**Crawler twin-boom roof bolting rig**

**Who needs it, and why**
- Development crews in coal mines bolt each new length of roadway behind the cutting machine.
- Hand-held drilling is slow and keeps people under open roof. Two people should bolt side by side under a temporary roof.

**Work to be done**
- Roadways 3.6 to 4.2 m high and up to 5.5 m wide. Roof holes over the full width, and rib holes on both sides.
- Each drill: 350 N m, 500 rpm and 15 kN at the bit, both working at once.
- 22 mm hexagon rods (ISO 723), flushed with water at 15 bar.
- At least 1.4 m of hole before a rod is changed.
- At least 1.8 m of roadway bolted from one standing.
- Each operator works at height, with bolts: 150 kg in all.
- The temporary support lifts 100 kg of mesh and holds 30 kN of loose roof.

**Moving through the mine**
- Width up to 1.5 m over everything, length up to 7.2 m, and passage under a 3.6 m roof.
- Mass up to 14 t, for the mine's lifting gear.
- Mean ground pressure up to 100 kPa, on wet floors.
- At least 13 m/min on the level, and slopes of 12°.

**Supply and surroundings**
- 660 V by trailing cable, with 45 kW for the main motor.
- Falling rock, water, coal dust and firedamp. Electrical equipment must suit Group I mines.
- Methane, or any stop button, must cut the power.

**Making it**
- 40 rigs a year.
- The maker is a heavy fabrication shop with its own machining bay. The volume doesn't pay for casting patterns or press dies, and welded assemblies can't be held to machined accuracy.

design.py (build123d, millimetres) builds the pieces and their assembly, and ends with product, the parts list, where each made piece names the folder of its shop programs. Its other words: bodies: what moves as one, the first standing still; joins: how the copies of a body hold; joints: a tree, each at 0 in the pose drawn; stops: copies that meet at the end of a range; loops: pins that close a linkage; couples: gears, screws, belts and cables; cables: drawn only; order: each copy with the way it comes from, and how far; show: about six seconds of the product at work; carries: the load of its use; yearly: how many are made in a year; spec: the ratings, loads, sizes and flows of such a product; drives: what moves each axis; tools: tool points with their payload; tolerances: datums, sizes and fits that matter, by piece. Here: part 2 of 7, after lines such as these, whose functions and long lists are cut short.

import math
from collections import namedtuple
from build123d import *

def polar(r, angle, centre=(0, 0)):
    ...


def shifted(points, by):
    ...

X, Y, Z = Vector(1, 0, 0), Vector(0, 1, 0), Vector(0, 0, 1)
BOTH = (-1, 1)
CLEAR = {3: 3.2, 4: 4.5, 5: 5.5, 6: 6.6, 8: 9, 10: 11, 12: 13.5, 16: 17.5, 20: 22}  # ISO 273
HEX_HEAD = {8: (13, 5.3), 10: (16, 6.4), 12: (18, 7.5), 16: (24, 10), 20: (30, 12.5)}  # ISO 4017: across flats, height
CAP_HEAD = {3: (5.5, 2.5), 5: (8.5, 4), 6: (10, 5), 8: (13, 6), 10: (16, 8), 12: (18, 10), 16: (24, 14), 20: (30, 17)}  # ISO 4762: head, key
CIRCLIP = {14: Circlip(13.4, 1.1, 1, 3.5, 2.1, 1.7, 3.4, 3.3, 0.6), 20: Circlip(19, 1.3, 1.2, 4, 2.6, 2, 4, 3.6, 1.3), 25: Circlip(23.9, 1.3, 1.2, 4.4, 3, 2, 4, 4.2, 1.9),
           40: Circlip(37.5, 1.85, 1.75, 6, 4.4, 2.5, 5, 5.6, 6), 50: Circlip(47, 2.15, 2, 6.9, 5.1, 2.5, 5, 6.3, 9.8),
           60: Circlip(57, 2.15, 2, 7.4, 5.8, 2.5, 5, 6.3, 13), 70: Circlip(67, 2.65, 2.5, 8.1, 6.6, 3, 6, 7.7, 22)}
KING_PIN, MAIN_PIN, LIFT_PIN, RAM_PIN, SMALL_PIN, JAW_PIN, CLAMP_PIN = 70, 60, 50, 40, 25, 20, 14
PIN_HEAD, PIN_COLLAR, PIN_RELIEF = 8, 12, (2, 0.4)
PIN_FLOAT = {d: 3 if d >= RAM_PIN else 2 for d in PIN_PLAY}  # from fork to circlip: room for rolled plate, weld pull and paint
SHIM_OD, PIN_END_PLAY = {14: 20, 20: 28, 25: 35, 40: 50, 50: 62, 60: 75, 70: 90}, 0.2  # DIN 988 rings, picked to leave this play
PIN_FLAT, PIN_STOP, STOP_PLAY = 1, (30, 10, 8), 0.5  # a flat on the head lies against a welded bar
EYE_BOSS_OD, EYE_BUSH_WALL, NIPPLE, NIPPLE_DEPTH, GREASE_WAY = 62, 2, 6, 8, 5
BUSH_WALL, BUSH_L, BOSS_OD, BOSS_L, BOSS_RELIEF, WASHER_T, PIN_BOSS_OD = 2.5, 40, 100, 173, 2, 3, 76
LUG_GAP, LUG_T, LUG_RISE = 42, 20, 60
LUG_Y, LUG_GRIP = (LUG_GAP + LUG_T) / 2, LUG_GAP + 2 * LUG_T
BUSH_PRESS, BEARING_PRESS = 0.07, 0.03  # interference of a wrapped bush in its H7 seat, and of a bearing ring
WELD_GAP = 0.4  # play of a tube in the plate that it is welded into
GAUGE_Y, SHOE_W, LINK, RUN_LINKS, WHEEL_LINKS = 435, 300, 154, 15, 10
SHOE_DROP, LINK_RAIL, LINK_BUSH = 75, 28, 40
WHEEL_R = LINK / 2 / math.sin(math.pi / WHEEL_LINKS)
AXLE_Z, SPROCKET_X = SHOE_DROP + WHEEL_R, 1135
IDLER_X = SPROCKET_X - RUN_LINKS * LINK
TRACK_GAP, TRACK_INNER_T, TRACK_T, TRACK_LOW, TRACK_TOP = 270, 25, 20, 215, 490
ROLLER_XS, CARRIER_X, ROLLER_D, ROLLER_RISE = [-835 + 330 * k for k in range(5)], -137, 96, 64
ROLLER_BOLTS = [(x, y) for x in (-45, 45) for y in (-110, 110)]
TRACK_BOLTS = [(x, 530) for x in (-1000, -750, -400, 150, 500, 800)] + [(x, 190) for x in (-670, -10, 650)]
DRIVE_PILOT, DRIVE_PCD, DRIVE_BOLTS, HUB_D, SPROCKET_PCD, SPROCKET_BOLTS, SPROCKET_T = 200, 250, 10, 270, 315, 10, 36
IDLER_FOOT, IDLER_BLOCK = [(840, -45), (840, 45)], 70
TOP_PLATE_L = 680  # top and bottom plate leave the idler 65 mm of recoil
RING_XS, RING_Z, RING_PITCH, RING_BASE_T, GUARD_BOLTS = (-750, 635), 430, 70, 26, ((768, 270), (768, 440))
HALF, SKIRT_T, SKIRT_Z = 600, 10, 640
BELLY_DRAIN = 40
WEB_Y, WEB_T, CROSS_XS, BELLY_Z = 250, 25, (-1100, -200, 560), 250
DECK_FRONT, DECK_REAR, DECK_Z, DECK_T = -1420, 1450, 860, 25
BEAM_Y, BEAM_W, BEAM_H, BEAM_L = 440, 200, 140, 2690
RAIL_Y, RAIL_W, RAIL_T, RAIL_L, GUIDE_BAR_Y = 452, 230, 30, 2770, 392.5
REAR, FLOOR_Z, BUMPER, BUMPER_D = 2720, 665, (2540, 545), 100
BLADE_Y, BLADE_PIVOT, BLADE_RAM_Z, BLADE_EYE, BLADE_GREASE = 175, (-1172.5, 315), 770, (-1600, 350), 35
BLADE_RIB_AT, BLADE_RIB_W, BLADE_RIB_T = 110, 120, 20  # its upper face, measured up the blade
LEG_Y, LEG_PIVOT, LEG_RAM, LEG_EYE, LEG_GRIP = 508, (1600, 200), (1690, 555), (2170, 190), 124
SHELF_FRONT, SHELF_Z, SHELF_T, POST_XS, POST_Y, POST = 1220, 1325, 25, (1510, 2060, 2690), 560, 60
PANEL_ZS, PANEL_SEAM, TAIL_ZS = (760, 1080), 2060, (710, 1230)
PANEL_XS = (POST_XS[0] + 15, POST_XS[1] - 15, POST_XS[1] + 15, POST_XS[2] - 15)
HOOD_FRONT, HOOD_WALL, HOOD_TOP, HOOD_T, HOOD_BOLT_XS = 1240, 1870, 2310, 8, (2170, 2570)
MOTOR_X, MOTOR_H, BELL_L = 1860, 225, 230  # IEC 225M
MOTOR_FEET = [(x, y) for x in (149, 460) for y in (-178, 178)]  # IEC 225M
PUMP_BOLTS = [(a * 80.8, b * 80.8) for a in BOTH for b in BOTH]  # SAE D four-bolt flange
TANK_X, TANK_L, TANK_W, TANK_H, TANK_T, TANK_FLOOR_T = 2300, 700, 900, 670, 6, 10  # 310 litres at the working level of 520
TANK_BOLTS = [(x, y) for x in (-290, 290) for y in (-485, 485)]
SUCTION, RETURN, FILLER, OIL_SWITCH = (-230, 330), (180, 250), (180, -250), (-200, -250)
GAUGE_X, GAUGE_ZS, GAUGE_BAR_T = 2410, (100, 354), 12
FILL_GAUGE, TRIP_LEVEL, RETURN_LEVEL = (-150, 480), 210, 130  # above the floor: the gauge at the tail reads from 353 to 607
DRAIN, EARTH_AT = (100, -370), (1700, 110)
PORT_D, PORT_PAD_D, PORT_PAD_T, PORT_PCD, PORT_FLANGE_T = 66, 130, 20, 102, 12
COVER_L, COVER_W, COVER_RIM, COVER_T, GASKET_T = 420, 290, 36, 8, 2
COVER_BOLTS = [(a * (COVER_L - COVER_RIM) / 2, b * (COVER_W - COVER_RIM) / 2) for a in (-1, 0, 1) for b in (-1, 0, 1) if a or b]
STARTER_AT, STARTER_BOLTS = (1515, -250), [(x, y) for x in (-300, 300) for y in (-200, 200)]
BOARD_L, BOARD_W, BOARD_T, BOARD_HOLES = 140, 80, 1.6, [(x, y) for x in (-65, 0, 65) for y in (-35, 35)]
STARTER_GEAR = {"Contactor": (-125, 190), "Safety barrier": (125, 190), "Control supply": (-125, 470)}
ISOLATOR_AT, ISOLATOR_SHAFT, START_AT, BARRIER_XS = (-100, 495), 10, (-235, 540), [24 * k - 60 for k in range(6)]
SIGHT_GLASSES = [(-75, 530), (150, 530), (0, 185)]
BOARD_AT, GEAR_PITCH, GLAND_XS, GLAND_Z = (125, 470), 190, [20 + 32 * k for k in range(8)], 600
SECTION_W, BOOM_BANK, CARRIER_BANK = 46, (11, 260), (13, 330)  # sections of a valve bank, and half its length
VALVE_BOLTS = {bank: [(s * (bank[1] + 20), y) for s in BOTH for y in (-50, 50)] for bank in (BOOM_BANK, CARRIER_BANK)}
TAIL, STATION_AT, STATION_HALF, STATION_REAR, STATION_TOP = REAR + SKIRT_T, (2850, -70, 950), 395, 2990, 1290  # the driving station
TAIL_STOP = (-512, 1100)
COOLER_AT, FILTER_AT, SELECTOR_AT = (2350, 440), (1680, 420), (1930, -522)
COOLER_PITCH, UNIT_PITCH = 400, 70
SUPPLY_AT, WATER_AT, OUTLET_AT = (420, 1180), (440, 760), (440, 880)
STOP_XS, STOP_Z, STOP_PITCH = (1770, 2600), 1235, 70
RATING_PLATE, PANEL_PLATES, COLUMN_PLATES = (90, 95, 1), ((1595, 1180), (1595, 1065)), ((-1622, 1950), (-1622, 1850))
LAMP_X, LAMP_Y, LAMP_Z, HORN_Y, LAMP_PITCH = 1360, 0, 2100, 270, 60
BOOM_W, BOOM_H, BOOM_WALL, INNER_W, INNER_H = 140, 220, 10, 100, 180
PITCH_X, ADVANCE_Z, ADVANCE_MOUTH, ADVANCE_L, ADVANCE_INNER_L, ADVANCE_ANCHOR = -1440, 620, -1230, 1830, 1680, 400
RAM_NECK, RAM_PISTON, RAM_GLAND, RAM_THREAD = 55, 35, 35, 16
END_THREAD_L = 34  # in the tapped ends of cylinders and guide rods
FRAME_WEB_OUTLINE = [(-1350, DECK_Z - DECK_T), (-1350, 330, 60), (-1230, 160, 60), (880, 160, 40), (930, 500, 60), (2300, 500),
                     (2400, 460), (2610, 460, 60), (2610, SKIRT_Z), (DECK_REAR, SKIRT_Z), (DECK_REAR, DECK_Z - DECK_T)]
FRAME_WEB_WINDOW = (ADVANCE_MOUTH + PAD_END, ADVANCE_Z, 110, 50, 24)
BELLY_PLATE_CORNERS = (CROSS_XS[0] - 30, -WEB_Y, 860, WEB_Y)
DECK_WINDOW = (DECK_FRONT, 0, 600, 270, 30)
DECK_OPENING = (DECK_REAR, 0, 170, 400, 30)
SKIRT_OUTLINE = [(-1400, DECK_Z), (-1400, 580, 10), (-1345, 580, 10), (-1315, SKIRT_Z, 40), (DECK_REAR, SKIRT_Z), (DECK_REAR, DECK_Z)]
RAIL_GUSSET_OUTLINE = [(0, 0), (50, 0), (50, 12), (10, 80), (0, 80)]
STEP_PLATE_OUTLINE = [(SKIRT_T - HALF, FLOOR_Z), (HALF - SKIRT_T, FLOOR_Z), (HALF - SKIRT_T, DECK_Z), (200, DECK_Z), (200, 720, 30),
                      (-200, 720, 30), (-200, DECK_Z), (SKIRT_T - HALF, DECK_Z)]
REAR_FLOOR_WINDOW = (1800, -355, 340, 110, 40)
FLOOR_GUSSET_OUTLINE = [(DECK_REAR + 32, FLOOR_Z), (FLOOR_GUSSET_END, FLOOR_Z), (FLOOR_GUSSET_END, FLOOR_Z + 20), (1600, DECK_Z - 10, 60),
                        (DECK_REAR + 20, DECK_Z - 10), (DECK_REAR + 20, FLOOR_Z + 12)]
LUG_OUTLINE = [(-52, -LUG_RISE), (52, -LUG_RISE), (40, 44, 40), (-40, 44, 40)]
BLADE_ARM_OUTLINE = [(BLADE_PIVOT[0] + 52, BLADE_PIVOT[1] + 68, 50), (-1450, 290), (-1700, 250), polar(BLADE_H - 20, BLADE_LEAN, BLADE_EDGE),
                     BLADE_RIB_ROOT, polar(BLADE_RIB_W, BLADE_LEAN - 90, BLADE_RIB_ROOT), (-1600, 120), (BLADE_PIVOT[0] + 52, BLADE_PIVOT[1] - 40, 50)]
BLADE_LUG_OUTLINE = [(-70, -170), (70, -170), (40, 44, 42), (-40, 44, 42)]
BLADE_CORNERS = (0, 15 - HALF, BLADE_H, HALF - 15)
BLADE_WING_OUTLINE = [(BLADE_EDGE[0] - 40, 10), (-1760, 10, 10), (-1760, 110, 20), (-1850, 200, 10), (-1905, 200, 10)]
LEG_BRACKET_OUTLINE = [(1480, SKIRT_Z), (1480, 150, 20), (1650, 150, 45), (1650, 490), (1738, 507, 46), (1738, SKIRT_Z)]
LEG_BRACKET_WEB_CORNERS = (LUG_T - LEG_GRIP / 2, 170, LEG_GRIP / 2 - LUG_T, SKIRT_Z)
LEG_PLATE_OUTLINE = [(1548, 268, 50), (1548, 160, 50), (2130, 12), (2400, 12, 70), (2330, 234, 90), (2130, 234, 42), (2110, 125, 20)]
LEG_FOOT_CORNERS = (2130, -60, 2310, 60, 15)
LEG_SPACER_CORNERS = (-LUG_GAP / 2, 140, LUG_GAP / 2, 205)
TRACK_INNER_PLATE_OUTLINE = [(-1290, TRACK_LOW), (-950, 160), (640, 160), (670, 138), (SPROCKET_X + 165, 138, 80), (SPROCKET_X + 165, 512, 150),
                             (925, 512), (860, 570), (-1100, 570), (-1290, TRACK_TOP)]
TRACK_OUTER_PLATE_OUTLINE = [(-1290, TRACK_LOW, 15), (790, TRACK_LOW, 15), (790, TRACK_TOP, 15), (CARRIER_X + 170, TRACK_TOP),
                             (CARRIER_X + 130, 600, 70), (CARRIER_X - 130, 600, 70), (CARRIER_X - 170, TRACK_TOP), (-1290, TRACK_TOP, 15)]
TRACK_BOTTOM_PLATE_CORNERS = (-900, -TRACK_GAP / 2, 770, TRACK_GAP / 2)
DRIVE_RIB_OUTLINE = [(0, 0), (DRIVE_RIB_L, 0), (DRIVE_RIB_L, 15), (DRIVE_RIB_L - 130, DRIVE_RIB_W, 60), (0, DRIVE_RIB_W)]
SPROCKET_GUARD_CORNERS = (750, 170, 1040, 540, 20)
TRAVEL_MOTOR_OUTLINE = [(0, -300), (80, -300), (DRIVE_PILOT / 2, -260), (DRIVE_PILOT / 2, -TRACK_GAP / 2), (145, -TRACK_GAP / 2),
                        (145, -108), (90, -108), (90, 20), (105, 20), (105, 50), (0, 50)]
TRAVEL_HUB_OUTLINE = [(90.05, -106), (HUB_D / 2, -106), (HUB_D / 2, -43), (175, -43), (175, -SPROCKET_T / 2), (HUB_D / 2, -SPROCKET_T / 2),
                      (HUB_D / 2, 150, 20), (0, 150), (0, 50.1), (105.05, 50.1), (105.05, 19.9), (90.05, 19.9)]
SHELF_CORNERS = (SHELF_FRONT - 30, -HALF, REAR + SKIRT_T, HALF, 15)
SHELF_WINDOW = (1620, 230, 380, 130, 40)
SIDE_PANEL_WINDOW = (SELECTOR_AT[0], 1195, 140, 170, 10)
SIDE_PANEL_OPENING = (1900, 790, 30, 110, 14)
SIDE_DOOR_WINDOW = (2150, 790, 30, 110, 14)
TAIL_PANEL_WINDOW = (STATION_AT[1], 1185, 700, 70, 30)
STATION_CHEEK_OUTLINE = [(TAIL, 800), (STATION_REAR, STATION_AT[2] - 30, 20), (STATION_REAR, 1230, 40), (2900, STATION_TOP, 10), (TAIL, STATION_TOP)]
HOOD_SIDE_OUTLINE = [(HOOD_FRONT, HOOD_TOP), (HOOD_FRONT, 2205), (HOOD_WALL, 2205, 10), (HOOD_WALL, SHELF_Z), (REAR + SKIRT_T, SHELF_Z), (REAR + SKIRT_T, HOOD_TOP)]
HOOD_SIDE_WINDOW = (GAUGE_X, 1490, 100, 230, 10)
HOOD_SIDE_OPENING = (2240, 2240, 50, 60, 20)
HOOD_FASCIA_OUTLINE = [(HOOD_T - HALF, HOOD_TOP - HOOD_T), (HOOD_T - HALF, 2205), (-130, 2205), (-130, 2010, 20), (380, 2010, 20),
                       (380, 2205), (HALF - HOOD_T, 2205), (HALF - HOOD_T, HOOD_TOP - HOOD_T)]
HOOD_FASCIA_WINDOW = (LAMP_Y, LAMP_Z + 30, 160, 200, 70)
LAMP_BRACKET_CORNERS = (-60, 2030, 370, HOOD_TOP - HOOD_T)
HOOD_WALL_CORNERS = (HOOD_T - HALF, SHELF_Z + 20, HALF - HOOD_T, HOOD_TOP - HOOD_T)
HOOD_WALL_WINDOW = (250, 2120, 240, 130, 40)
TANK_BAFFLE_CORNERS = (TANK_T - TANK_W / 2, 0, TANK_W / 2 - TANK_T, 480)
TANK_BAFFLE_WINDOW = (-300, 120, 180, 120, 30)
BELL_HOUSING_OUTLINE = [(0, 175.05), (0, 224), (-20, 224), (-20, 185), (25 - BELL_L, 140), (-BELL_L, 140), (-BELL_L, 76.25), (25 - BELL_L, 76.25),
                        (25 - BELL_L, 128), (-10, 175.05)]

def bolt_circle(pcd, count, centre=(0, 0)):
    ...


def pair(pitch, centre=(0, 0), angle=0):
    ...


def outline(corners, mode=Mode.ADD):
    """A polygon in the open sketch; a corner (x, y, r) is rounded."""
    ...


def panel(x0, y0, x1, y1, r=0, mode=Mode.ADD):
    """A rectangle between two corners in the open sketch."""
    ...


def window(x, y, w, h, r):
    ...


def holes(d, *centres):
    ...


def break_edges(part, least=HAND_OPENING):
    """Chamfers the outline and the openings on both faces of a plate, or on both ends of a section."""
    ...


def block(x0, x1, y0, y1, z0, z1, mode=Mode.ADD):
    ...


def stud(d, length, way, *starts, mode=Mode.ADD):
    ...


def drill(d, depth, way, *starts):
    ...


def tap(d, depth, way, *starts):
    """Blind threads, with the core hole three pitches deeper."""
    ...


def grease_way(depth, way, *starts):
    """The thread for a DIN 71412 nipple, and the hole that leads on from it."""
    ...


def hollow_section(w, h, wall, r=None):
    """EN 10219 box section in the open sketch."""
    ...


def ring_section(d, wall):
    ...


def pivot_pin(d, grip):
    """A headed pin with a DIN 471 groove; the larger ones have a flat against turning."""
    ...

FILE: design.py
def circlip(d):
    groove, _, thickness, lug, back, hole, wide, gap, _ = CIRCLIP[d]
    inner, across = groove / 2, gap / 2 + wide / 2
    with BuildPart() as part:
        with BuildSketch() as flat:
            with Locations((0, 0.2 * back)):
                Circle(inner + 0.8 * back)
            with Locations((-across, -0.6 * inner), (across, -0.6 * inner)):
                Rectangle(wide, inner + lug, align=(Align.CENTER, Align.MAX))
            Circle(inner + lug, mode=Mode.INTERSECT)
            Circle(inner, mode=Mode.SUBTRACT)
            Rectangle(gap, inner + 2 * lug, align=(Align.CENTER, Align.MAX), mode=Mode.SUBTRACT)
            fillet(flat.vertices(), 0.15 * back)
            holes(hole, *pair(2 * across, (0, -math.sqrt((inner + lug - hole) ** 2 - across**2))))
        extrude(amount=thickness)
    return part.part


def shim_rings(d):
    """The pack under a pin's circlip, at its nominal thickness."""
    return sleeve(d, SHIM_OD[d], PIN_FLOAT[d] - PIN_END_PLAY)


def sleeve(bore, outside, length, lead=0):
    with BuildPart() as part:
        with BuildSketch():
            Circle(outside / 2)
            Circle(bore / 2, mode=Mode.SUBTRACT)
        extrude(amount=length)
        if lead:
            chamfer(part.edges().filter_by(GeomType.CIRCLE), lead)
    return part.part


def bush_boss(pin, outside, length):
    """A thick tube with a seat for a bush at each end."""
    seat, bore = pin / 2 + BUSH_WALL, (pin + BOSS_RELIEF) / 2
    with BuildPart() as part:
        with BuildSketch(Plane.XZ):
            outline([(seat + 1, 0), (outside / 2, 0), (outside / 2, length), (seat + 1, length), (seat, length - 1), (seat, length - BUSH_L),
                     (bore, length - BUSH_L), (bore, BUSH_L), (seat, BUSH_L), (seat, 1)])
        revolve(axis=Axis.Z)
    return part.part


def greased_boss(length):
    """The boss of a 40 mm pivot, with a nipple between its bushes."""
    with BuildPart() as part:
        add(sleeve(RAM_PIN + 2 * EYE_BUSH_WALL, EYE_BOSS_OD, length))
        chamfer(part.edges().filter_by(GeomType.CIRCLE).group_by(SortBy.RADIUS)[0], 1)
        drill(NIPPLE, EYE_BOSS_OD / 2, -X, (EYE_BOSS_OD / 2, 0, length / 2))
    return part.part


def hex_bolt(d, length):
    flats, height = HEX_HEAD[d]
    with BuildPart() as part:
        with BuildSketch():
            RegularPolygon(flats / 2, 6, major_radius=False)
        extrude(amount=height)
        stud(d, length, -Z, (0, 0, 0))
    return part.part


def cap_screw(d, length):
    head, key = CAP_HEAD[d]
    with BuildPart() as part:
        stud(head, d, Z, (0, 0, 0))
        stud(d, length, -Z, (0, 0, 0))
        with BuildSketch(Plane.XY.offset(d)):
            RegularPolygon(key / 2, 6, major_radius=False)
        extrude(amount=-0.55 * d, mode=Mode.SUBTRACT)
    return part.part


def sunk_screw(d, length):
    with BuildPart() as part:
        with BuildSketch(Plane.XZ):
            outline([(0, 0), (1.12 * d, 0), (d / 2, -0.62 * d), (d / 2, -length), (0, -length)])
        revolve(axis=Axis.Z)
        with BuildSketch():
            RegularPolygon(round(0.6 * d) / 2, 6, major_radius=False)
        extrude(amount=-0.38 * d, mode=Mode.SUBTRACT)
    return part.part


def ram_stations(ram):
    """Along a cylinder: the barrel's rear face, the floor of its bore and its gland face."""
    rear = RAM_NECK if ram.base_eye else 0
    return rear, rear + ram.base, rear + ram.base + RAM_PISTON + ram.stroke + RAM_GLAND


def ram_eye(x, toward, width, pin, neck=RAM_NECK):
    stud(2 * pin, width, Y, (x, -width / 2, 0))
    block(x, x + toward * neck, -19, 19, -26, 26)
    stud(7, 10, Z, (x + toward * (RAM_NECK - 6), 0, 26))  # grease nipple; the bush is drawn as one with the eye
    drill(pin, width, Y, (x, -width / 2, 0))


def ram_barrel(ram, flanged=False):
    """A welded barrel along x, from its base pin or its tapped base."""
    rear, floor, front = ram_stations(ram)
    r = ram.tube / 2
    with BuildPart() as part:
        stud(ram.tube, front - rear, X, (rear, 0, 0))
        chamfer(part.edges().filter_by(GeomType.CIRCLE), 2)
        if ram.base_eye:
            ram_eye(0, 1, ram.base_eye, ram.pin)
        elif flanged:
            block(front - 15, front, -56, 56, -r, r)
            drill(CLEAR[10], 15, -X, *[(front, y, z) for y, z in pair(88)])
        else:
            drill(RAM_THREAD, END_THREAD_L, X, (0, 0, 0))
        if ram.valve:  # counterbalance valve, and the steel line to the rod side
            block(rear + ram.valve, rear + ram.valve + 70, -22, 22, r - 6, r + 28)
            stud(14, front - rear - ram.valve - 95, X, (rear + ram.valve + 65, 0, r + 14))
            block(front - 55, front - 25, -14, 14, r - 4, r + 26)
        drill(ram.bore, RAM_PISTON + ram.stroke, X, (floor, 0, 0))
        drill(ram.rod + 0.1, RAM_GLAND, -X, (front, 0, 0))
    return part.part


def ram_rod(ram):
    """Piston and rod, drawn closed."""
    _, floor, _ = ram_stations(ram)
    with BuildPart() as part:
        stud(ram.bore - 0.1, RAM_PISTON, X, (floor, 0, 0))
        stud(ram.rod, ram.closed - floor - (ram.neck - 2 if ram.rod_eye else 0), X, (floor, 0, 0))
        if ram.rod_eye:
            ram_eye(ram.closed, -1, ram.rod_eye, ram.pin, ram.neck)
        else:
            drill(RAM_THREAD, END_THREAD_L, -X, (ram.closed, 0, 0))
    return part.part


def switchgear(w, h, depth):
    """A panel-mounted unit with two feet and a row of three terminals at each end."""
    with BuildPart() as part:
        block(-w / 2, w / 2, -h / 2, h / 2, 0, depth)
        block(-GEAR_PITCH / 2 - 12, GEAR_PITCH / 2 + 12, -25, 25, 0, 8)
        stud(16, h + 30, Y, *[(x, -h / 2 - 15, depth / 2) for x in (-45, 0, 45)])
        drill(CLEAR[8], 8, Z, *pair(GEAR_PITCH))
    return part.part


def valve_bank(bank):
    """Lever sections in a row along x, between two end plates."""
    sections, half = bank
    with BuildPart() as part:
        block(-half - 40, half + 40, -70, 70, 0, 15)  # the levers are drawn fixed, in neutral
        block(-half, half, -60, 60, 0, 120)
        for k in range(sections):
            x = SECTION_W * (k - sections // 2)
            block(x - 21, x + 21, -85, 85, 20, 130)
            stud(22, 30, Z, (x, -30, 130), (x, 30, 130))  # work ports
            stud(18, 15, Y, (x, 85, 45))  # the section's pressure limiter
            stud(10, 130, (0, -0.3, 1), (x, -75, 120))
            stud(26, 36, (0, -0.3, 1), (x, -108, 230))
        drill(CLEAR[10], 15, Z, *VALVE_BOLTS[bank])
    return part.part


# ---------------------------------------------------------------- main frame
def make_frame_web():
    # One of the two long plates that the track frames bolt to
    with BuildPart() as part:
        with BuildSketch():
            outline(FRAME_WEB_OUTLINE)
            holes(20, *TRACK_BOLTS)
            holes(90, (ADVANCE_ANCHOR, ADVANCE_Z))  # way in for the advance cylinder's pin
            window(*FRAME_WEB_WINDOW)  # way in for the pad screws
            holes(BUMPER_D + WELD_GAP, BUMPER)
        extrude(amount=WEB_T / 2, both=True)
        break_edges(part)
    return part.part


def make_frame_cross_plate():
    # Joins the webs and carries the advance sleeve
    with BuildPart() as part:
        with BuildSketch():
            panel(-WEB_Y, BELLY_Z, WEB_Y, DECK_Z - DECK_T)
            window(0, ADVANCE_Z, BOOM_W + WELD_GAP, BOOM_H + WELD_GAP, 2 * BOOM_WALL)
            holes(100, *pair(330, (0, 560)))  # hose ways
        extrude(amount=WEB_T / 2, both=True)
    return part.part


def make_belly_plate():
    # Closes the frame from below
    with BuildPart() as part:
        with BuildSketch():
            panel(*BELLY_PLATE_CORNERS)
            holes(BELLY_DRAIN, (-650, 0), (200, 0))
        extrude(amount=20 / 2, both=True)
        break_edges(part, BELLY_DRAIN)
    return part.part


def make_deck():
    # Covers the tracks; notched for the support's horn and for the pump
    with BuildPart() as part:
        with BuildSketch():
            panel(DECK_FRONT, SKIRT_T - HALF, DECK_REAR, HALF - SKIRT_T)
            window(*DECK_WINDOW)
            window(*DECK_OPENING)
        extrude(amount=DECK_T / 2, both=True)
        break_edges(part)
    return part.part


def make_skirt():
    # Hangs from the deck's edge over the top run of the track
    with BuildPart() as part:
        with BuildSketch():
            outline(SKIRT_OUTLINE)
        extrude(amount=SKIRT_T / 2, both=True)
        break_edges(part)
    return part.part


def make_rail_beam():
    # Carries a slide rail; its front end is open
    with BuildPart() as part:
        with BuildSketch():
            hollow_section(BEAM_W, BEAM_H, 10)
        extrude(amount=BEAM_L)
        break_edges(part)
    return part.part


def make_slide_rail():
    # Bright bar; the boom slide runs on it and hooks under its outer edge, and both ways are masked from paint
    with BuildPart() as part:
        with BuildSketch(Plane.YZ):
            Rectangle(RAIL_W, RAIL_T)
        extrude(amount=RAIL_L)
        break_edges(part)
    return part.part


def make_guide_bar():
    # Guides the slide's pads sideways
    with BuildPart() as part:
        with BuildSketch(Plane.YZ):
            Rectangle(50, 35)
        extrude(amount=RAIL_L - 40)
    return part.part


def make_rail_gusset():
    # Braces a rail beam on the deck
    with BuildPart() as part:
        with BuildSketch():
            outline(RAIL_GUSSET_OUTLINE)
        extrude(amount=20 / 2, both=True)
    return part.part


def make_step_plate():
    # Steps down from the deck to the rear floor
    with BuildPart() as part:
        with BuildSketch():
            outline(STEP_PLATE_OUTLINE)
        extrude(amount=20 / 2, both=True)
    return part.part


def make_rear_floor():
    # Carries the motor and the cooler
    with BuildPart() as part:
        with BuildSketch():
            panel(DECK_REAR, SKIRT_T - HALF, REAR, HALF - SKIRT_T)
            holes(CLEAR[16], *shifted(MOTOR_FEET, (MOTOR_X, 0)))
            holes(10, *pair(COOLER_PITCH, (COOLER_AT[0], COOLER_AT[1] + 95)))
            window(*REAR_FLOOR_WINDOW)  # hose way
        extrude(amount=(FLOOR_Z - SKIRT_Z) / 2, both=True)
    return part.part


def make_floor_gusset():
    # Stands over a leg's bracket, and ties the rear floor to the deck's edge
    with BuildPart() as part:
        with BuildSketch():
            outline(FLOOR_GUSSET_OUTLINE)
        extrude(amount=20 / 2, both=True)
        break_edges(part)
    return part.part


def make_lug():
    # A pair of these takes a cylinder's eye
    with BuildPart() as part:
        with BuildSketch():
            outline(LUG_OUTLINE)
            holes(RAM_PIN, (0, 0))
        extrude(amount=LUG_T / 2, both=True)
    return part.part


def make_pin_stop():
    # Welded beside a pin's head, so that the pin turns in its bush and not in its fork
    with BuildPart() as part:
        with BuildSketch(Plane.YZ):
            Rectangle(*PIN_STOP[1:])
        extrude(amount=PIN_STOP[0] / 2, both=True)
    return part.part


def make_pivot_bush():
    return sleeve(RAM_PIN, RAM_PIN + 2 * EYE_BUSH_WALL + BUSH_PRESS, BUSH_L, 0.4)


def make_bumper():
    # Towing tube across the tail
    with BuildPart() as part:
        with BuildSketch():
            ring_section(BUMPER_D, 12)
        extrude(amount=2 * (HALF - SKIRT_T))
        break_edges(part)
    return part.part


def make_bumper_cap():
    # Closes the towing tube
    with BuildPart() as part:
        with BuildSketch():
            Circle(BUMPER_D / 2 - 4)
            holes(11, (0, -28))  # vent and drain
        extrude(amount=SKIRT_T / 2, both=True)
    return part.part


def make_housing_post():
    # Carries the shelf and the side panels
    with BuildPart() as part:
        with BuildSketch(Plane.YZ):
            Rectangle(POST, POST)
        extrude(amount=SHELF_Z - SHELF_T - FLOOR_Z)
        tap(16, 30, -X, (SHELF_Z - SHELF_T - FLOOR_Z, 0, 0))
        tap(10, 18, -Z, *[(z - FLOOR_Z, y, POST / 2) for z in PANEL_ZS for y in (-15, 15)])
        for s in BOTH:
            tap(10, 20, Y * -s, *[(z - FLOOR_Z, s * POST / 2, 0) for z in TAIL_ZS])
    return part.part


def make_tail_panel():
    # Carries the driving station, lets the motor's cooling air in, and unbolts for the pump set to come out
    with BuildPart() as part:
        with BuildSketch():
            panel(-HALF, SKIRT_Z, HALF, SHELF_Z - SHELF_T)
            with Locations((STATION_AT[1], 800)):
                with GridLocations(230, 36, 3, 7):
                    SlotOverall(200, 11, mode=Mode.SUBTRACT)
            window(*TAIL_PANEL_WINDOW)  # hose way
            holes(42, SUPPLY_AT, WATER_AT, OUTLET_AT)
            holes(5, *pair(STOP_PITCH, TAIL_STOP, 90))
            holes(22, TAIL_STOP)
            holes(CLEAR[12], *[(s * POST_Y, z) for s in BOTH for z in TAIL_ZS])
            holes(CLEAR[8], *[p for at in (SUPPLY_AT, WATER_AT, OUTLET_AT) for p in pair(UNIT_PITCH, at)])
        extrude(amount=SKIRT_T / 2, both=True)
        break_edges(part)
    return part.part


def make_station_tray():
    # Carries the carrier's valve bank, its levers toward a driver who walks behind
    with BuildPart() as part:
        with BuildSketch():
            panel(-STATION_HALF, STATION_AT[0] - STATION_REAR + 10, STATION_HALF, STATION_AT[0] - TAIL)
            holes(10, *VALVE_BOLTS[CARRIER_BANK])
        extrude(amount=SKIRT_T / 2, both=True)
        break_edges(part)
    return part.part


def make_station_cheek():
    # Guards the levers from the side
    with BuildPart() as part:
        with BuildSketch():
            outline(STATION_CHEEK_OUTLINE)
        extrude(amount=HOOD_T / 2, both=True)
        break_edges(part)
    return part.part


def make_station_roof():
    # Keeps falling rock off the valves and their hoses
    with BuildPart() as part:
        with BuildSketch():
            panel(0, -STATION_HALF, 160, STATION_HALF)
        extrude(amount=HOOD_T / 2, both=True)
        break_edges(part)
    return part.part


def make_mains_inlet():
    with BuildPart() as part:
        with BuildSketch():
            RectangleRounded(110, 110, 15)
        extrude(amount=22)
        stud(84, 70, Z, (0, 0, 0))
        drill(70, 40, -Z, (0, 0, 70))
        block(-4, 4, 31, 38, 30, 70)  # key
        stud(10, 28, Z, *[(x, y, 30) for x, y in bolt_circle(40, 4)])
        drill(8, 15, Z, *pair(UNIT_PITCH))
    return part.part


def make_water_inlet():
    with BuildPart() as part:
        with BuildSketch():
            SlotOverall(100, 56)
        extrude(amount=18)
        stud(50, 60, Z, (0, 0, 0))
        drill(25, 60, Z, (0, 0, 0))
        drill(8, 15, Z, *pair(UNIT_PITCH))
    return part.part


# ---------------------------------------------------------------- blade and rear legs
def make_blade_arm():
    # Carries the blade from the frame's front lugs
    with BuildPart() as part:
        with BuildSketch():
            outline(BLADE_ARM_OUTLINE)
            holes(RAM_PIN + 2 * EYE_BUSH_WALL, BLADE_PIVOT)
        extrude(amount=40 / 2, both=True)
        break_edges(part)
    return part.part


def make_blade_pin():
    # Leads grease from its head to the blade arm's bush
    with BuildPart() as part:
        add(pivot_pin(RAM_PIN, LUG_GRIP))
        grease_way(PIN_HEAD + BLADE_GREASE + GREASE_WAY, Z, (0, 0, -PIN_HEAD))
        drill(GREASE_WAY - 1, RAM_PIN / 2, -Y, (0, RAM_PIN / 2, BLADE_GREASE))
    return part.part


def make_blade_lug():
    # Takes the blade cylinder's rod
    with BuildPart() as part:
        with BuildSketch():
            outline(BLADE_LUG_OUTLINE)
            holes(RAM_PIN, (0, 0))
        extrude(amount=LUG_T / 2, both=True)
    return part.part


def make_blade():
    # Clears loose coal ahead of the tracks
    with BuildPart() as part:
        with BuildSketch():
            panel(*BLADE_CORNERS)
        extrude(amount=20 / 2, both=True)
    return part.part


def make_blade_rib():
    # Runs behind the blade from wing to wing, and carries its ends to the arms
    with BuildPart() as part:
        with BuildSketch():
            panel(0, BLADE_CORNERS[1], BLADE_RIB_W, BLADE_CORNERS[3])
        extrude(amount=BLADE_RIB_T / 2, both=True)
        break_edges(part)
    return part.part


def make_blade_wing():
    # Closes each end of the blade
    with BuildPart() as part:
        with BuildSketch():
            outline(BLADE_WING_OUTLINE)
        extrude(amount=15 / 2, both=True)
    return part.part


def make_leg_bracket():
    # Hangs under the rear floor and carries a leg and its cylinder
    with BuildPart() as part:
        with BuildSketch():
            outline(LEG_BRACKET_OUTLINE)
            holes(RAM_PIN, LEG_PIVOT, LEG_RAM)
        extrude(amount=LUG_T / 2, both=True)
        break_edges(part)
    return part.part


def make_leg_bracket_web():
    # Closes the bracket toward the track
    with BuildPart() as part:
        with BuildSketch():
            panel(*LEG_BRACKET_WEB_CORNERS)
        extrude(amount=LUG_T / 2, both=True)
    return part.part


def make_leg_plate():
    # One side of a rear leg
    with BuildPart() as part:
        with BuildSketch():
            outline(LEG_PLATE_OUTLINE)
            holes(EYE_BOSS_OD + WELD_GAP, LEG_PIVOT)
            holes(RAM_PIN, LEG_EYE)
        extrude(amount=LUG_T / 2, both=True)
        break_edges(part)
    return part.part


def make_leg_boss():
    return greased_boss(LUG_GRIP)


def make_leg_foot():
    # Sole of a rear leg
    with BuildPart() as part:
        with BuildSketch():
            panel(*LEG_FOOT_CORNERS)
        extrude(amount=12 / 2, both=True)
    return part.part


def make_leg_spacer():
    # Joins the two sides of a leg
    with BuildPart() as part:
        with BuildSketch():
            panel(*LEG_SPACER_CORNERS)
        extrude(amount=LUG_T / 2, both=True)
    return part.part


# ---------------------------------------------------------------- track units
def make_track_inner_plate():
    # Bolts to the frame web and carries the travel drive
    with BuildPart() as part:
        with BuildSketch():
            outline(TRACK_INNER_PLATE_OUTLINE)
            holes(CLEAR[20], *TRACK_BOLTS)
            holes(DRIVE_PILOT + 0.5, (SPROCKET_X, AXLE_Z))
            holes(CLEAR[16], *bolt_circle(DRIVE_PCD, DRIVE_BOLTS, (SPROCKET_X, AXLE_Z)))
        extrude(amount=TRACK_INNER_T / 2, both=True)
        break_edges(part)
    return part.part


def make_track_outer_plate():
    # The deep closed side, with a hump that guards the carrier roller
    with BuildPart() as part:
        with BuildSketch():
            outline(TRACK_OUTER_PLATE_OUTLINE)
            holes(16, *[p for x in RING_XS for p in pair(RING_PITCH, (x, RING_Z + 25))])
            holes(10, *GUARD_BOLTS)
        extrude(amount=TRACK_T / 2, both=True)
        break_edges(part)
    return part.part


def make_track_bottom_plate():
    # The rollers and the idler's tensioner bolt to it
    with BuildPart() as part:
        with BuildSketch():
            panel(*TRACK_BOTTOM_PLATE_CORNERS)
            holes(12, *[p for x in ROLLER_XS for p in shifted(ROLLER_BOLTS, (x, 0))])
            holes(CLEAR[16], *shifted(IDLER_FOOT, (IDLER_X, 0)))
        extrude(amount=TRACK_T / 2, both=True)
    return part.part


def make_track_top_plate():
    # Closes the frame before and behind the carrier roller
    with BuildPart() as part:
        with BuildSketch():
            Rectangle(TOP_PLATE_L, TRACK_GAP)
        extrude(amount=TRACK_T / 2, both=True)
    return part.part


def make_drive_rib():
    # One above and one below the travel drive's flange stiffen the inner plate against the chain's pull
    with BuildPart() as part:
        with BuildSketch():
            outline(DRIVE_RIB_OUTLINE)
        extrude(amount=TRACK_T / 2, both=True)
    return part.part


def make_carrier_seat():
    # Carries the carrier roller
    with BuildPart() as part:
        with BuildSketch():
            Rectangle(160, TRACK_GAP)
            holes(12, *ROLLER_BOLTS)
        extrude(amount=TRACK_T / 2, both=True)
    return part.part


def make_idler_guide():
    # The idler's blocks slide between these
    with BuildPart() as part:
        with BuildSketch(Plane.YZ):
            Rectangle(40, 30)
        extrude(amount=270)
    return part.part


def make_sprocket_guard():
    # Covers the gap between track frame and travel drive
    with BuildPart() as part:
        with BuildSketch():
            panel(*SPROCKET_GUARD_CORNERS)
            holes(HUB_D + 30, (SPROCKET_X, AXLE_Z))
            holes(CLEAR[10], *GUARD_BOLTS)
        extrude(amount=SKIRT_T / 2, both=True)
        break_edges(part)
    return part.part


def make_track_chain():
    with BuildPart() as part:
        pins = [(IDLER_X + k * LINK, AXLE_Z - WHEEL_R) for k in range(RUN_LINKS)]
        pins += [polar(WHEEL_R, -90 + 360 * k / WHEEL_LINKS, (SPROCKET_X, AXLE_Z)) for k in range(WHEEL_LINKS // 2)]
        pins += [(IDLER_X + SPROCKET_X - x, 2 * AXLE_Z - z) for x, z in pins]
        links = [Location(a, math.degrees(math.atan2(b[1] - a[1], b[0] - a[0]))) for a, b in zip(pins, pins[1:] + pins[:1])]
        with BuildSketch(Plane.XZ):  # shoes
            with Locations(*links):
                grousers = [p for x in (20, 77, 134) for p in ((x - 10, 16 - SHOE_DROP), (x - 6, -SHOE_DROP), (x + 6, -SHOE_DROP), (x + 10, 16 - SHOE_DROP))]
                Polygon((3, -49), (3, 16 - SHOE_DROP), *grousers, (LINK - 3, 16 - SHOE_DROP), (LINK - 3, -49), align=None)
        extrude(amount=SHOE_W / 2, both=True)
        with BuildSketch(Plane.XZ.offset(30), Plane.XZ.offset(-60)):  # links
            with Locations(*links):
                Polygon((0, -20), (35, -50), (LINK - 35, -50), (LINK, -20), (LINK - 12, LINK_RAIL), (12, LINK_RAIL), align=None)
                Circle(LINK_RAIL - 1)
        extrude(amount=30)
        stud(LINK_BUSH, 140, Y, *[(x, -70, z) for x, z in pins])
    return part.part


def make_sprocket():
    with BuildPart() as part:
        with BuildSketch():
            Circle(WHEEL_R + 4)
            with PolarLocations(WHEEL_R, 2 * WHEEL_LINKS):
                Circle(LINK_BUSH / 2 + 0.3, mode=Mode.SUBTRACT)
            holes(HUB_D + 0.2, (0, 0))
            holes(CLEAR[16], *bolt_circle(SPROCKET_PCD, SPROCKET_BOLTS))
        extrude(amount=SPROCKET_T / 2, both=True)
    return part.part


def make_travel_motor():
    with BuildPart() as part:
        with BuildSketch(Plane.XZ):
            outline(TRAVEL_MOTOR_OUTLINE)
        revolve(axis=Axis.Z)
        drill(16, 25, Z, *[(x, y, -TRACK_GAP / 2) for x, y in bolt_circle(DRIVE_PCD, DRIVE_BOLTS)])
    return part.part


def make_travel_hub():
    with BuildPart() as part:
        with BuildSketch(Plane.XZ):
            outline(TRAVEL_HUB_OUTLINE)
        revolve(axis=Axis.Z)
        drill(16, 25, -Z, *[(x, y, -SPROCKET_T / 2) for x, y in bolt_circle(SPROCKET_PCD, SPROCKET_BOLTS)])
        stud(24, 6, Z, (0, 0, 150), (0, 80, 150), (0, -80, 150))  # oil plugs
    return part.part


def make_idler():
    with BuildPart() as part:
        tread = WHEEL_R * math.cos(math.pi / WHEEL_LINKS) - LINK_RAIL - 0.1
        with BuildSketch(Plane.XZ):
            half = [(30.05, 70), (60, 70), (70, 15), (tread - 25, 15), (tread - 20, 60), (tread, 60), (tread, 28), (tread + 19, 25)]
            outline(half + [(r, -z) for r, z in reversed(half)])
        revolve(axis=Axis.Z)
    return part.part


def make_idler_yoke():
    with BuildPart() as part:
        for s in BOTH:
            block(-70, 290, s * 70.5, s * (TRACK_GAP / 2 - 1), -IDLER_BLOCK / 2, IDLER_BLOCK / 2)
        stud(60, 150, Y, (0, -75, 0))
        block(250, 290, -80, 80, -65, 65)
        stud(90, 510, X, (285, 0, 0))
        stud(130, 26, X, *[(300 + 40 * k, 0, 0) for k in range(9)])  # the recoil spring, drawn solid and set
        block(790, 890, -80, 80, TRACK_LOW + TRACK_T - AXLE_Z, 65)
        drill(16, 30, Z, *[(x, y, TRACK_LOW + TRACK_T - AXLE_Z) for x, y in IDLER_FOOT])
    return part.part


def make_roller_axle():
    with BuildPart() as part:
        stud(40, 200, Y, (0, -100, -ROLLER_RISE))
        for s in BOTH:
            block(-60, 60, s * 92, s * 128, -22, 0)
            block(-30, 30, s * 92, s * 128, -ROLLER_RISE, 0)
            stud(60, 36, Y * s, (0, s * 92, -ROLLER_RISE))
        drill(CLEAR[12], 22, -Z, *ROLLER_BOLTS)
    return part.part


def make_roller_shell():
    with BuildPart() as part:
        with BuildSketch(Plane.XY):
            half = [(20.05, 91.5), (40, 91.5), (58, 82), (58, 74), (ROLLER_D / 2, 72)]
            outline(half + [(r, -y) for r, y in reversed(half)])
        revolve(axis=Axis.Y)
    return part.part


def make_lifting_ring():
    with BuildPart() as part:
        with BuildSketch():
            RectangleRounded(115, 100, 12)
        extrude(amount=RING_BASE_T)
        block(-28, 28, -45, 5, 0, 52)
        with Locations((0, -75, 32)):
            Torus(55, 13, rotation=(0, 0, 90))
        drill(CLEAR[16], RING_BASE_T, Z, *pair(RING_PITCH, (0, 25)))
    return part.part

# ---------------------------------------------------------------- power unit
def make_shelf():
    # Roofs the motor room and carries tank, starter and hood
    with BuildPart() as part:
        with BuildSketch():
            panel(*SHELF_CORNERS)
            holes(CLEAR[16], *[(x, s * POST_Y) for x in POST_XS for s in BOTH])
            holes(12, *shifted(TANK_BOLTS, (TANK_X, 0)), *shifted(STARTER_BOLTS, STARTER_AT))
            holes(CLEAR[10], *pair(UNIT_PITCH, FILTER_AT), *pair(UNIT_PITCH, SELECTOR_AT))
            holes(PORT_PAD_D + 25, *shifted([SUCTION, DRAIN], (TANK_X, 0)))
            holes(90, (1800, 420))  # return line
            window(*SHELF_WINDOW)  # cables
            holes(10, EARTH_AT)
        extrude(amount=SHELF_T / 2, both=True)
        break_edges(part)
    return part.part


def make_hood_bar():
    # The hood screws to it
    with BuildPart() as part:
        with BuildSketch(Plane.YZ):
            Rectangle(30, 40)
        extrude(amount=500)
        drill(10, 30, Y, *[(x - HOOD_BOLT_XS[0] + 50, -15, 0) for x in HOOD_BOLT_XS])
    return part.part


def make_side_panel():
    # Covers the pump; the selector valve is reached through its window
    with BuildPart() as part:
        with BuildSketch():
            panel(DECK_REAR + 2, SKIRT_Z, PANEL_SEAM - 2, SHELF_Z - SHELF_T - 2)
            window(*SIDE_PANEL_WINDOW)
            window(*SIDE_PANEL_OPENING)  # hand hole
            holes(CLEAR[10], *[(x, z) for x in PANEL_XS[:2] for z in PANEL_ZS])
            holes(5, *pair(STOP_PITCH, (STOP_XS[0], STOP_Z), 90))
            holes(22, (STOP_XS[0], STOP_Z))
        extrude(amount=SKIRT_T / 2, both=True)
        break_edges(part)
    return part.part


def make_side_door():
    # Covers the motor, the cooler and the tank's valves
    with BuildPart() as part:
        with BuildSketch():
            panel(PANEL_SEAM + 2, SKIRT_Z, REAR - 2, SHELF_Z - SHELF_T - 2)
            window(*SIDE_DOOR_WINDOW)  # hand hole
            holes(CLEAR[10], *[(x, z) for x in PANEL_XS[2:] for z in PANEL_ZS])
            holes(5, *pair(STOP_PITCH, (STOP_XS[1], STOP_Z), 90))
            holes(22, (STOP_XS[1], STOP_Z))
        extrude(amount=SKIRT_T / 2, both=True)
        break_edges(part)
    return part.part


def make_rating_plate():
    # On the column and the left side panel
    with BuildPart() as part:
        with BuildSketch():
            RectangleRounded(*RATING_PLATE[:2], 5)
        extrude(amount=RATING_PLATE[2] / 2, both=True)
    return part.part


def make_hood_side():
    # Runs forward as the canopy's edge; the oil level is read through its slot
    with BuildPart() as part:
        with BuildSketch():
            outline(HOOD_SIDE_OUTLINE)
            window(*HOOD_SIDE_WINDOW)
            for z in (1565, 1725, 1885, 2045):  # vents
                window(2215, z, 90, 11, 5)
            window(*HOOD_SIDE_OPENING)  # sling hole
            holes(CLEAR[10], *[(x, SHELF_Z + 20) for x in HOOD_BOLT_XS])
        extrude(amount=HOOD_T / 2, both=True)
        break_edges(part)
    return part.part


def make_hood_roof():
    # Shields tank and starter from falling rock
    with BuildPart() as part:
        with BuildSketch():
            panel(HOOD_FRONT, HOOD_T - HALF, REAR + SKIRT_T, HALF - HOOD_T)
            holes(170, *shifted([RETURN, FILLER], (TANK_X, 0)))  # over filter and filler
            holes(CLEAR[8], *pair(LAMP_PITCH, (1600, 400)))
        extrude(amount=HOOD_T / 2, both=True)
        break_edges(part)
    return part.part


def make_hood_fascia():
    # The canopy's front, with an apron for lamp and horn
    with BuildPart() as part:
        with BuildSketch():
            outline(HOOD_FASCIA_OUTLINE)
            window(*HOOD_FASCIA_WINDOW)
            for k in range(4):  # horn grille
                window(HORN_Y, 2060 + 55 * k, 130, 22, 10)
        extrude(amount=HOOD_T / 2, both=True)
        break_edges(part)
    return part.part


def make_lamp_bracket():
    # Hangs behind the fascia and carries lamp and horn
    with BuildPart() as part:
        with BuildSketch():
            panel(*LAMP_BRACKET_CORNERS)
            holes(CLEAR[8], *pair(LAMP_PITCH, (LAMP_Y, LAMP_Z)), *pair(LAMP_PITCH, (HORN_Y, LAMP_Z + 40)))
            holes(22, (LAMP_Y, LAMP_Z), (HORN_Y, LAMP_Z + 40))
        extrude(amount=HOOD_T / 2, both=True)
    return part.part


def make_hood_wall():
    # Front and rear wall of the tank room
    with BuildPart() as part:
        with BuildSketch():
            panel(*HOOD_WALL_CORNERS)
            window(*HOOD_WALL_WINDOW)  # hose way and vent
            window(FILL_GAUGE[0], SHELF_Z + TANK_FLOOR_T + FILL_GAUGE[1], 70, 300, 10)  # to read the fill gauge
        extrude(amount=HOOD_T / 2, both=True)
        break_edges(part)
    return part.part


def make_tank_floor():
    # Its edges bolt to the shelf
    with BuildPart() as part:
        with BuildSketch():
            RectangleRounded(TANK_L + 30, TANK_W + 120, 15)
            holes(CLEAR[12], *TANK_BOLTS)
            holes(PORT_D, SUCTION, DRAIN)
        extrude(amount=TANK_FLOOR_T / 2, both=True)
    return part.part


def make_tank_side():
    # Takes a level gauge
    with BuildPart() as part:
        with BuildSketch():
            panel(-TANK_L / 2, 0, TANK_L / 2, TANK_H)
            holes(CLEAR[16], *[(GAUGE_X - TANK_X, z) for z in GAUGE_ZS])
        extrude(amount=TANK_T / 2, both=True)
    return part.part


def make_gauge_bar():
    # Welded oil-tight on the tank, for the level gauge's bolts
    with BuildPart() as part:
        with BuildSketch():
            SlotCenterToCenter(GAUGE_ZS[1] - GAUGE_ZS[0], 50)
            holes(12, *pair(GAUGE_ZS[1] - GAUGE_ZS[0]))
        extrude(amount=GAUGE_BAR_T / 2, both=True)
    return part.part


def make_tank_end():
    with BuildPart() as part:
        with BuildSketch():
            panel(TANK_T - TANK_W / 2, 0, TANK_W / 2 - TANK_T, TANK_H)
        extrude(amount=TANK_T / 2, both=True)
    return part.part


def make_tank_back():
    # Takes the gauge that the tank is filled by
    with BuildPart() as part:
        with BuildSketch():
            panel(TANK_T - TANK_W / 2, 0, TANK_W / 2 - TANK_T, TANK_H)
            holes(CLEAR[16], *pair(GAUGE_ZS[1] - GAUGE_ZS[0], FILL_GAUGE, 90))
        extrude(amount=TANK_T / 2, both=True)
    return part.part


def make_tank_baffle():
    # Parts the return from the suction
    with BuildPart() as part:
        with BuildSketch():
            panel(*TANK_BAFFLE_CORNERS)
            window(*TANK_BAFFLE_WINDOW)
            window(DRAIN[1], 0, 60, 50, 15)  # lets the suction side drain
        extrude(amount=TANK_T / 2, both=True)
    return part.part


def make_tank_lid():
    # Carries return filter, filler, oil switch and cleaning cover
    with BuildPart() as part:
        with BuildSketch():
            RectangleRounded(TANK_L + 30, TANK_W + 20, 15)
            window(0, 0, COVER_L - 2 * COVER_RIM, COVER_W - 2 * COVER_RIM, 30)
            holes(8, *COVER_BOLTS)
            holes(102, RETURN)
            holes(42, FILLER, OIL_SWITCH)
            holes(8, *pair(150, RETURN), *pair(UNIT_PITCH + 20, FILLER), *pair(UNIT_PITCH + 20, OIL_SWITCH))
        extrude(amount=TANK_FLOOR_T / 2, both=True)
    return part.part


def make_tank_pad():
    # Welded oil-tight under the floor, for the suction valve and the drain valve
    with BuildPart() as part:
        with BuildSketch():
            Circle(PORT_PAD_D / 2)
            holes(PORT_D, (0, 0))
            holes(10, *bolt_circle(PORT_PCD, 4))
        extrude(amount=PORT_PAD_T / 2, both=True)
    return part.part


def make_tank_cover():
    # Both sides of the baffle are cleaned through it, with the hood lifted off
    with BuildPart() as part:
        with BuildSketch():
            RectangleRounded(COVER_L, COVER_W, 20)
            holes(CLEAR[8], *COVER_BOLTS)
        extrude(amount=COVER_T / 2, both=True)
    return part.part


def make_tank_gasket():
    # Seals the cleaning cover
    with BuildPart() as part:
        with BuildSketch():
            RectangleRounded(COVER_L, COVER_W, 20)
            window(0, 0, COVER_L - 2 * COVER_RIM, COVER_W - 2 * COVER_RIM, 30)
            holes(CLEAR[8], *COVER_BOLTS)
        extrude(amount=GASKET_T / 2, both=True)
    return part.part


def make_suction_valve():
    with BuildPart() as part:
        stud(PORT_PAD_D, PORT_FLANGE_T, -Z, (0, 0, 0))
        stud(PORT_D - 2, 110, Z, (0, 0, 0))  # strainer
        stud(76, 90, -Z, (0, 0, 0))
        stud(51, 130, -Z, (0, 0, 0))  # hose tail
        stud(16, 60, Y, (0, 0, -55))
        block(-10, 10, 54, 60, -190, -45)  # the lever is drawn fixed, open
        drill(CLEAR[10], PORT_FLANGE_T, -Z, *bolt_circle(PORT_PCD, 4))
    return part.part


def make_drain_valve():
    with BuildPart() as part:
        stud(PORT_PAD_D, PORT_FLANGE_T, -Z, (0, 0, 0))
        stud(44, 65, -Z, (0, 0, 0))
        stud(32, 80, -Z, (0, 0, 0))  # plug
        stud(12, 40, -Y, (0, 0, -40))
        block(-24, 24, -40, -34, -48, -32)  # the handle is drawn fixed, shut
        drill(CLEAR[10], PORT_FLANGE_T, -Z, *bolt_circle(PORT_PCD, 4))
    return part.part


def make_return_filter():
    with BuildPart() as part:
        stud(100, 300, -Z, (0, 0, 0))
        stud(50, TANK_H + TANK_FLOOR_T - RETURN_LEVEL, -Z, (0, 0, 0))  # down pipe
        stud(175, 10, Z, (0, 0, 0))
        stud(120, 110, Z, (0, 0, 0))
        stud(50, 85, Y, (0, 0, 60))
        drill(CLEAR[8], 10, Z, *pair(150))
    return part.part


def make_filler_breather():
    with BuildPart() as part:
        stud(40, 100, -Z, (0, 0, 0))
        stud(110, 10, Z, (0, 0, 0))
        stud(66, 70, Z, (0, 0, 0))
        drill(CLEAR[8], 10, Z, *pair(UNIT_PITCH + 20))
    return part.part


def make_oil_switch():
    with BuildPart() as part:
        stud(30, TANK_H + TANK_FLOOR_T - TRIP_LEVEL, -Z, (0, 0, 0))
        stud(110, 10, Z, (0, 0, 0))
        stud(50, 50, Z, (0, 0, 0))
        drill(CLEAR[8], 10, Z, *pair(UNIT_PITCH + 20))
    return part.part


def make_level_gauge():
    with BuildPart() as part:
        with BuildSketch():
            SlotCenterToCenter(GAUGE_ZS[1] - GAUGE_ZS[0], 40)
            holes(CLEAR[12], *pair(GAUGE_ZS[1] - GAUGE_ZS[0]))
        extrude(amount=22)
    return part.part


def make_gauge_bolt():
    with BuildPart() as part:
        add(hex_bolt(12, 35))
        drill(5, 27, Z, (0, 0, -35))
        drill(4, 12, X, (-6, 0, -11))
    return part.part


def make_earth_lug():
    with BuildPart() as part:
        with BuildSketch():
            panel(-22, -10, 12, 10, 5)
            holes(10.5, (0, 0))
        extrude(amount=3)
        stud(10, 20, -X, (-18, 0, 5.5))
    return part.part


def make_pump_motor():
    with BuildPart() as part:
        stud(448, 20, X, (0, 0, 0))
        stud(350, 5, -X, (0, 0, 0))
        stud(360, 660, X, (0, 0, 0))
        with BuildSketch(Plane.YZ.offset(90)):  # cooling ribs
            with PolarLocations(195, 13, -30, 260):
                Rectangle(44, 8)
        extrude(amount=570)
        stud(440, 170, X, (660, 0, 0))  # fan cowl
        block(150, 390, -110, 110, 170, 340)  # terminal box
        for s in BOTH:
            block(110, 500, s * 60, s * 215, -MOTOR_H, 28 - MOTOR_H)
            block(110, 500, s * 60, s * 130, -MOTOR_H, -110)
        drill(18.5, 28, Z, *[(x, y, -MOTOR_H) for x, y in MOTOR_FEET])
        drill(18.5, 20, X, *[(0, y, z) for y, z in bolt_circle(400, 8)])
        drill(60.1, 625, X, (-5, 0, 0))
        drill(222, 401, X, (119.5, 0, 0))
    return part.part


def make_pump_motor_rotor():
    with BuildPart() as part:
        stud(60, 750, X, (-140, 0, 0))
        stud(220, 400, X, (120, 0, 0))
        block(-135, -20, -9, 9, 20, 34)  # key 18 x 11
    return part.part


def make_nut_m16():
    with BuildPart() as part:
        with BuildSketch():
            RegularPolygon(12, 6, major_radius=False)
            holes(16, (0, 0))
        extrude(amount=14.8)
    return part.part


def make_bell_housing():
    with BuildPart() as part:
        with BuildSketch():
            outline(BELL_HOUSING_OUTLINE)
        revolve(axis=Axis.X)
        drill(16, 20, -X, *[(0, y, z) for y, z in bolt_circle(400, 8)])
        drill(20, 25, X, *[(-BELL_L, y, z) for y, z in PUMP_BOLTS])
    return part.part


def make_coupling():
    with BuildPart() as part:
        stud(135, 145, -X, (-55, 0, 0))
        drill(60 - BEARING_PRESS, 90, -X, (-55, 0, 0))
        drill(44.45 - BEARING_PRESS, 145, -X, (-55, 0, 0))
        block(-145, -55, -9, 9, 0, 34.4, Mode.SUBTRACT)
        block(-200, -145, -5.55, 5.55, 0, 27.4, Mode.SUBTRACT)
    return part.part


def make_pump():
    with BuildPart() as part:
        block(-22, 0, -102, 102, -102, 102)
        stud(152.4, 12, X, (0, 0, 0))
        stud(190, 200, -X, (0, 0, 0))
        block(-260, -180, -95, 95, -65, 65)  # port block
        block(-220, -80, -35, 35, 60, 140)  # regulator
        drill(21, 22, -X, *[(0, y, z) for y, z in PUMP_BOLTS])
        drill(44.55, 200, -X, (12, 0, 0))
        drill(121, 101, -X, (-59.5, 0, 0))
    return part.part


def make_pump_shaft():
    with BuildPart() as part:
        stud(44.45, 260, -X, (80, 0, 0))
        stud(120, 100, -X, (-60, 0, 0))
        block(35, 78, -5.55, 5.55, 15, 27)  # key
    return part.part


def make_valve_bank():
    return valve_bank(BOOM_BANK)


def make_carrier_valve_bank():
    return valve_bank(CARRIER_BANK)


def make_oil_cooler():
    with BuildPart() as part:
        stud(140, 520, X, (-260, 0, 95))
        stud(165, 30, X, (-280, 0, 95), (250, 0, 95))
        stud(46, 100, Z, (-190, 0, 95), (190, 0, 95))
        for x, _ in pair(COOLER_PITCH):
            block(x - 20, x + 20, -60, 112, 0, 15)
            block(x - 20, x + 20, -40, 40, 0, 45)
        drill(CLEAR[10], 15, Z, *pair(COOLER_PITCH, (0, 95)))
    return part.part


def make_pressure_filter():
    with BuildPart() as part:
        block(-55, 55, -55, 55, -90, 0)
        stud(95, 330, -Z, (0, 0, 0))
        drill(10, 20, -Z, *pair(UNIT_PITCH))
    return part.part


def make_selector_valve():
    with BuildPart() as part:
        block(-60, 60, -25, 50, -170, 0)
        stud(63, 28, -Y, (0, -25, -60))
        stud(36, 45, -Y, (0, -25, -135))
        drill(10, 20, -Z, *pair(UNIT_PITCH))
    return part.part


def make_starter_box():
    with BuildPart() as part:
        block(-275, 275, -300, 300, 35, 660)
        block(-245, 215, -280, 130, 660, 800)  # terminal chamber
        block(-260, 230, -295, 145, 800, 820)
        for y in (-200, 200):
            block(-320, 320, y - 30, y + 30, 0, 15)
            block(-275, 275, y - 30, y + 30, 0, 35)
        for z in (130, 520):
            stud(44, 80, Z, (-290, -270, z))
        stud(44, 60, -X, *[(-245, y, z) for y in (-220, -130) for z in (700, 760)], (-245, 20, 740))  # glands
        stud(60, 50, Y, (-20, 130, 730), (130, 130, 730))
        stud(26, 30, Y, *[(x, 300, GLAND_Z) for x in GLAND_XS])
        stud(60, 30, -X, (-275, *ISOLATOR_AT))  # the isolator's handle is drawn fixed, on
        block(-320, -305, ISOLATOR_AT[0] - 9, ISOLATOR_AT[0] + 9, ISOLATOR_AT[1] - 60, ISOLATOR_AT[1] + 30)
        stud(36, 20, -X, (-275, *START_AT))  # start button
        block(-235, 235, -300, -280, 75, 620, Mode.SUBTRACT)
        block(-263, 263, -280, 280, 47, 648, Mode.SUBTRACT)
        stud(20, 25, -Z, *[(x + u, 60, 648) for x in (-125, 125) for u in (-45, 0, 45)])  # bushings from the terminal chamber
        with Locations((-243, *ISOLATOR_AT)):
            Box(40, ISOLATOR_SHAFT, ISOLATOR_SHAFT)  # the handle's square shaft, through a flameproof bush
        stud(24, 10, X, *[(-263, y, z) for y, z in pair(GEAR_PITCH, ISOLATOR_AT)])
        drill(8, 14, -X, *[(-253, y, z) for y, z in pair(GEAR_PITCH, ISOLATOR_AT)])
        drill(10, 50, Y, *[(x, 280, GLAND_Z) for x in GLAND_XS])
        drill(CLEAR[12], 15, Z, *STARTER_BOLTS)
        drill(10, 20, Y, *[(x, -300, z) for x in (-255, 255) for z in (60, 348, 635)])
        drill(8, 14, Y, *[(x, 280, z) for at in STARTER_GEAR.values() for x, z in pair(GEAR_PITCH, at)])
        stud(7, 12, Y, *[(x, 268, z) for x, z in shifted(BOARD_HOLES, BOARD_AT)])
        drill(3, 8, Y, *[(x, 268, z) for x, z in shifted(BOARD_HOLES, BOARD_AT)])
    return part.part


def make_starter_door():
    with BuildPart() as part:
        with BuildSketch():
            panel(-275, 35, 275, 660, 20)
            holes(CLEAR[10], *[(x, z) for x in (-255, 255) for z in (60, 348, 635)])
            for x, z in SIGHT_GLASSES:
                window(x, z, 100, 100, 10)
        extrude(amount=20)
        block(190, 210, 290, 410, 20, 60)
        block(190, 210, 305, 395, 20, 48, Mode.SUBTRACT)
    return part.part


def make_sight_glass():
    with BuildPart() as part:
        with BuildSketch():
            RectangleRounded(100, 100, 10)
        extrude(amount=16)
    return part.part


def make_contactor():
    return switchgear(160, 170, 150)
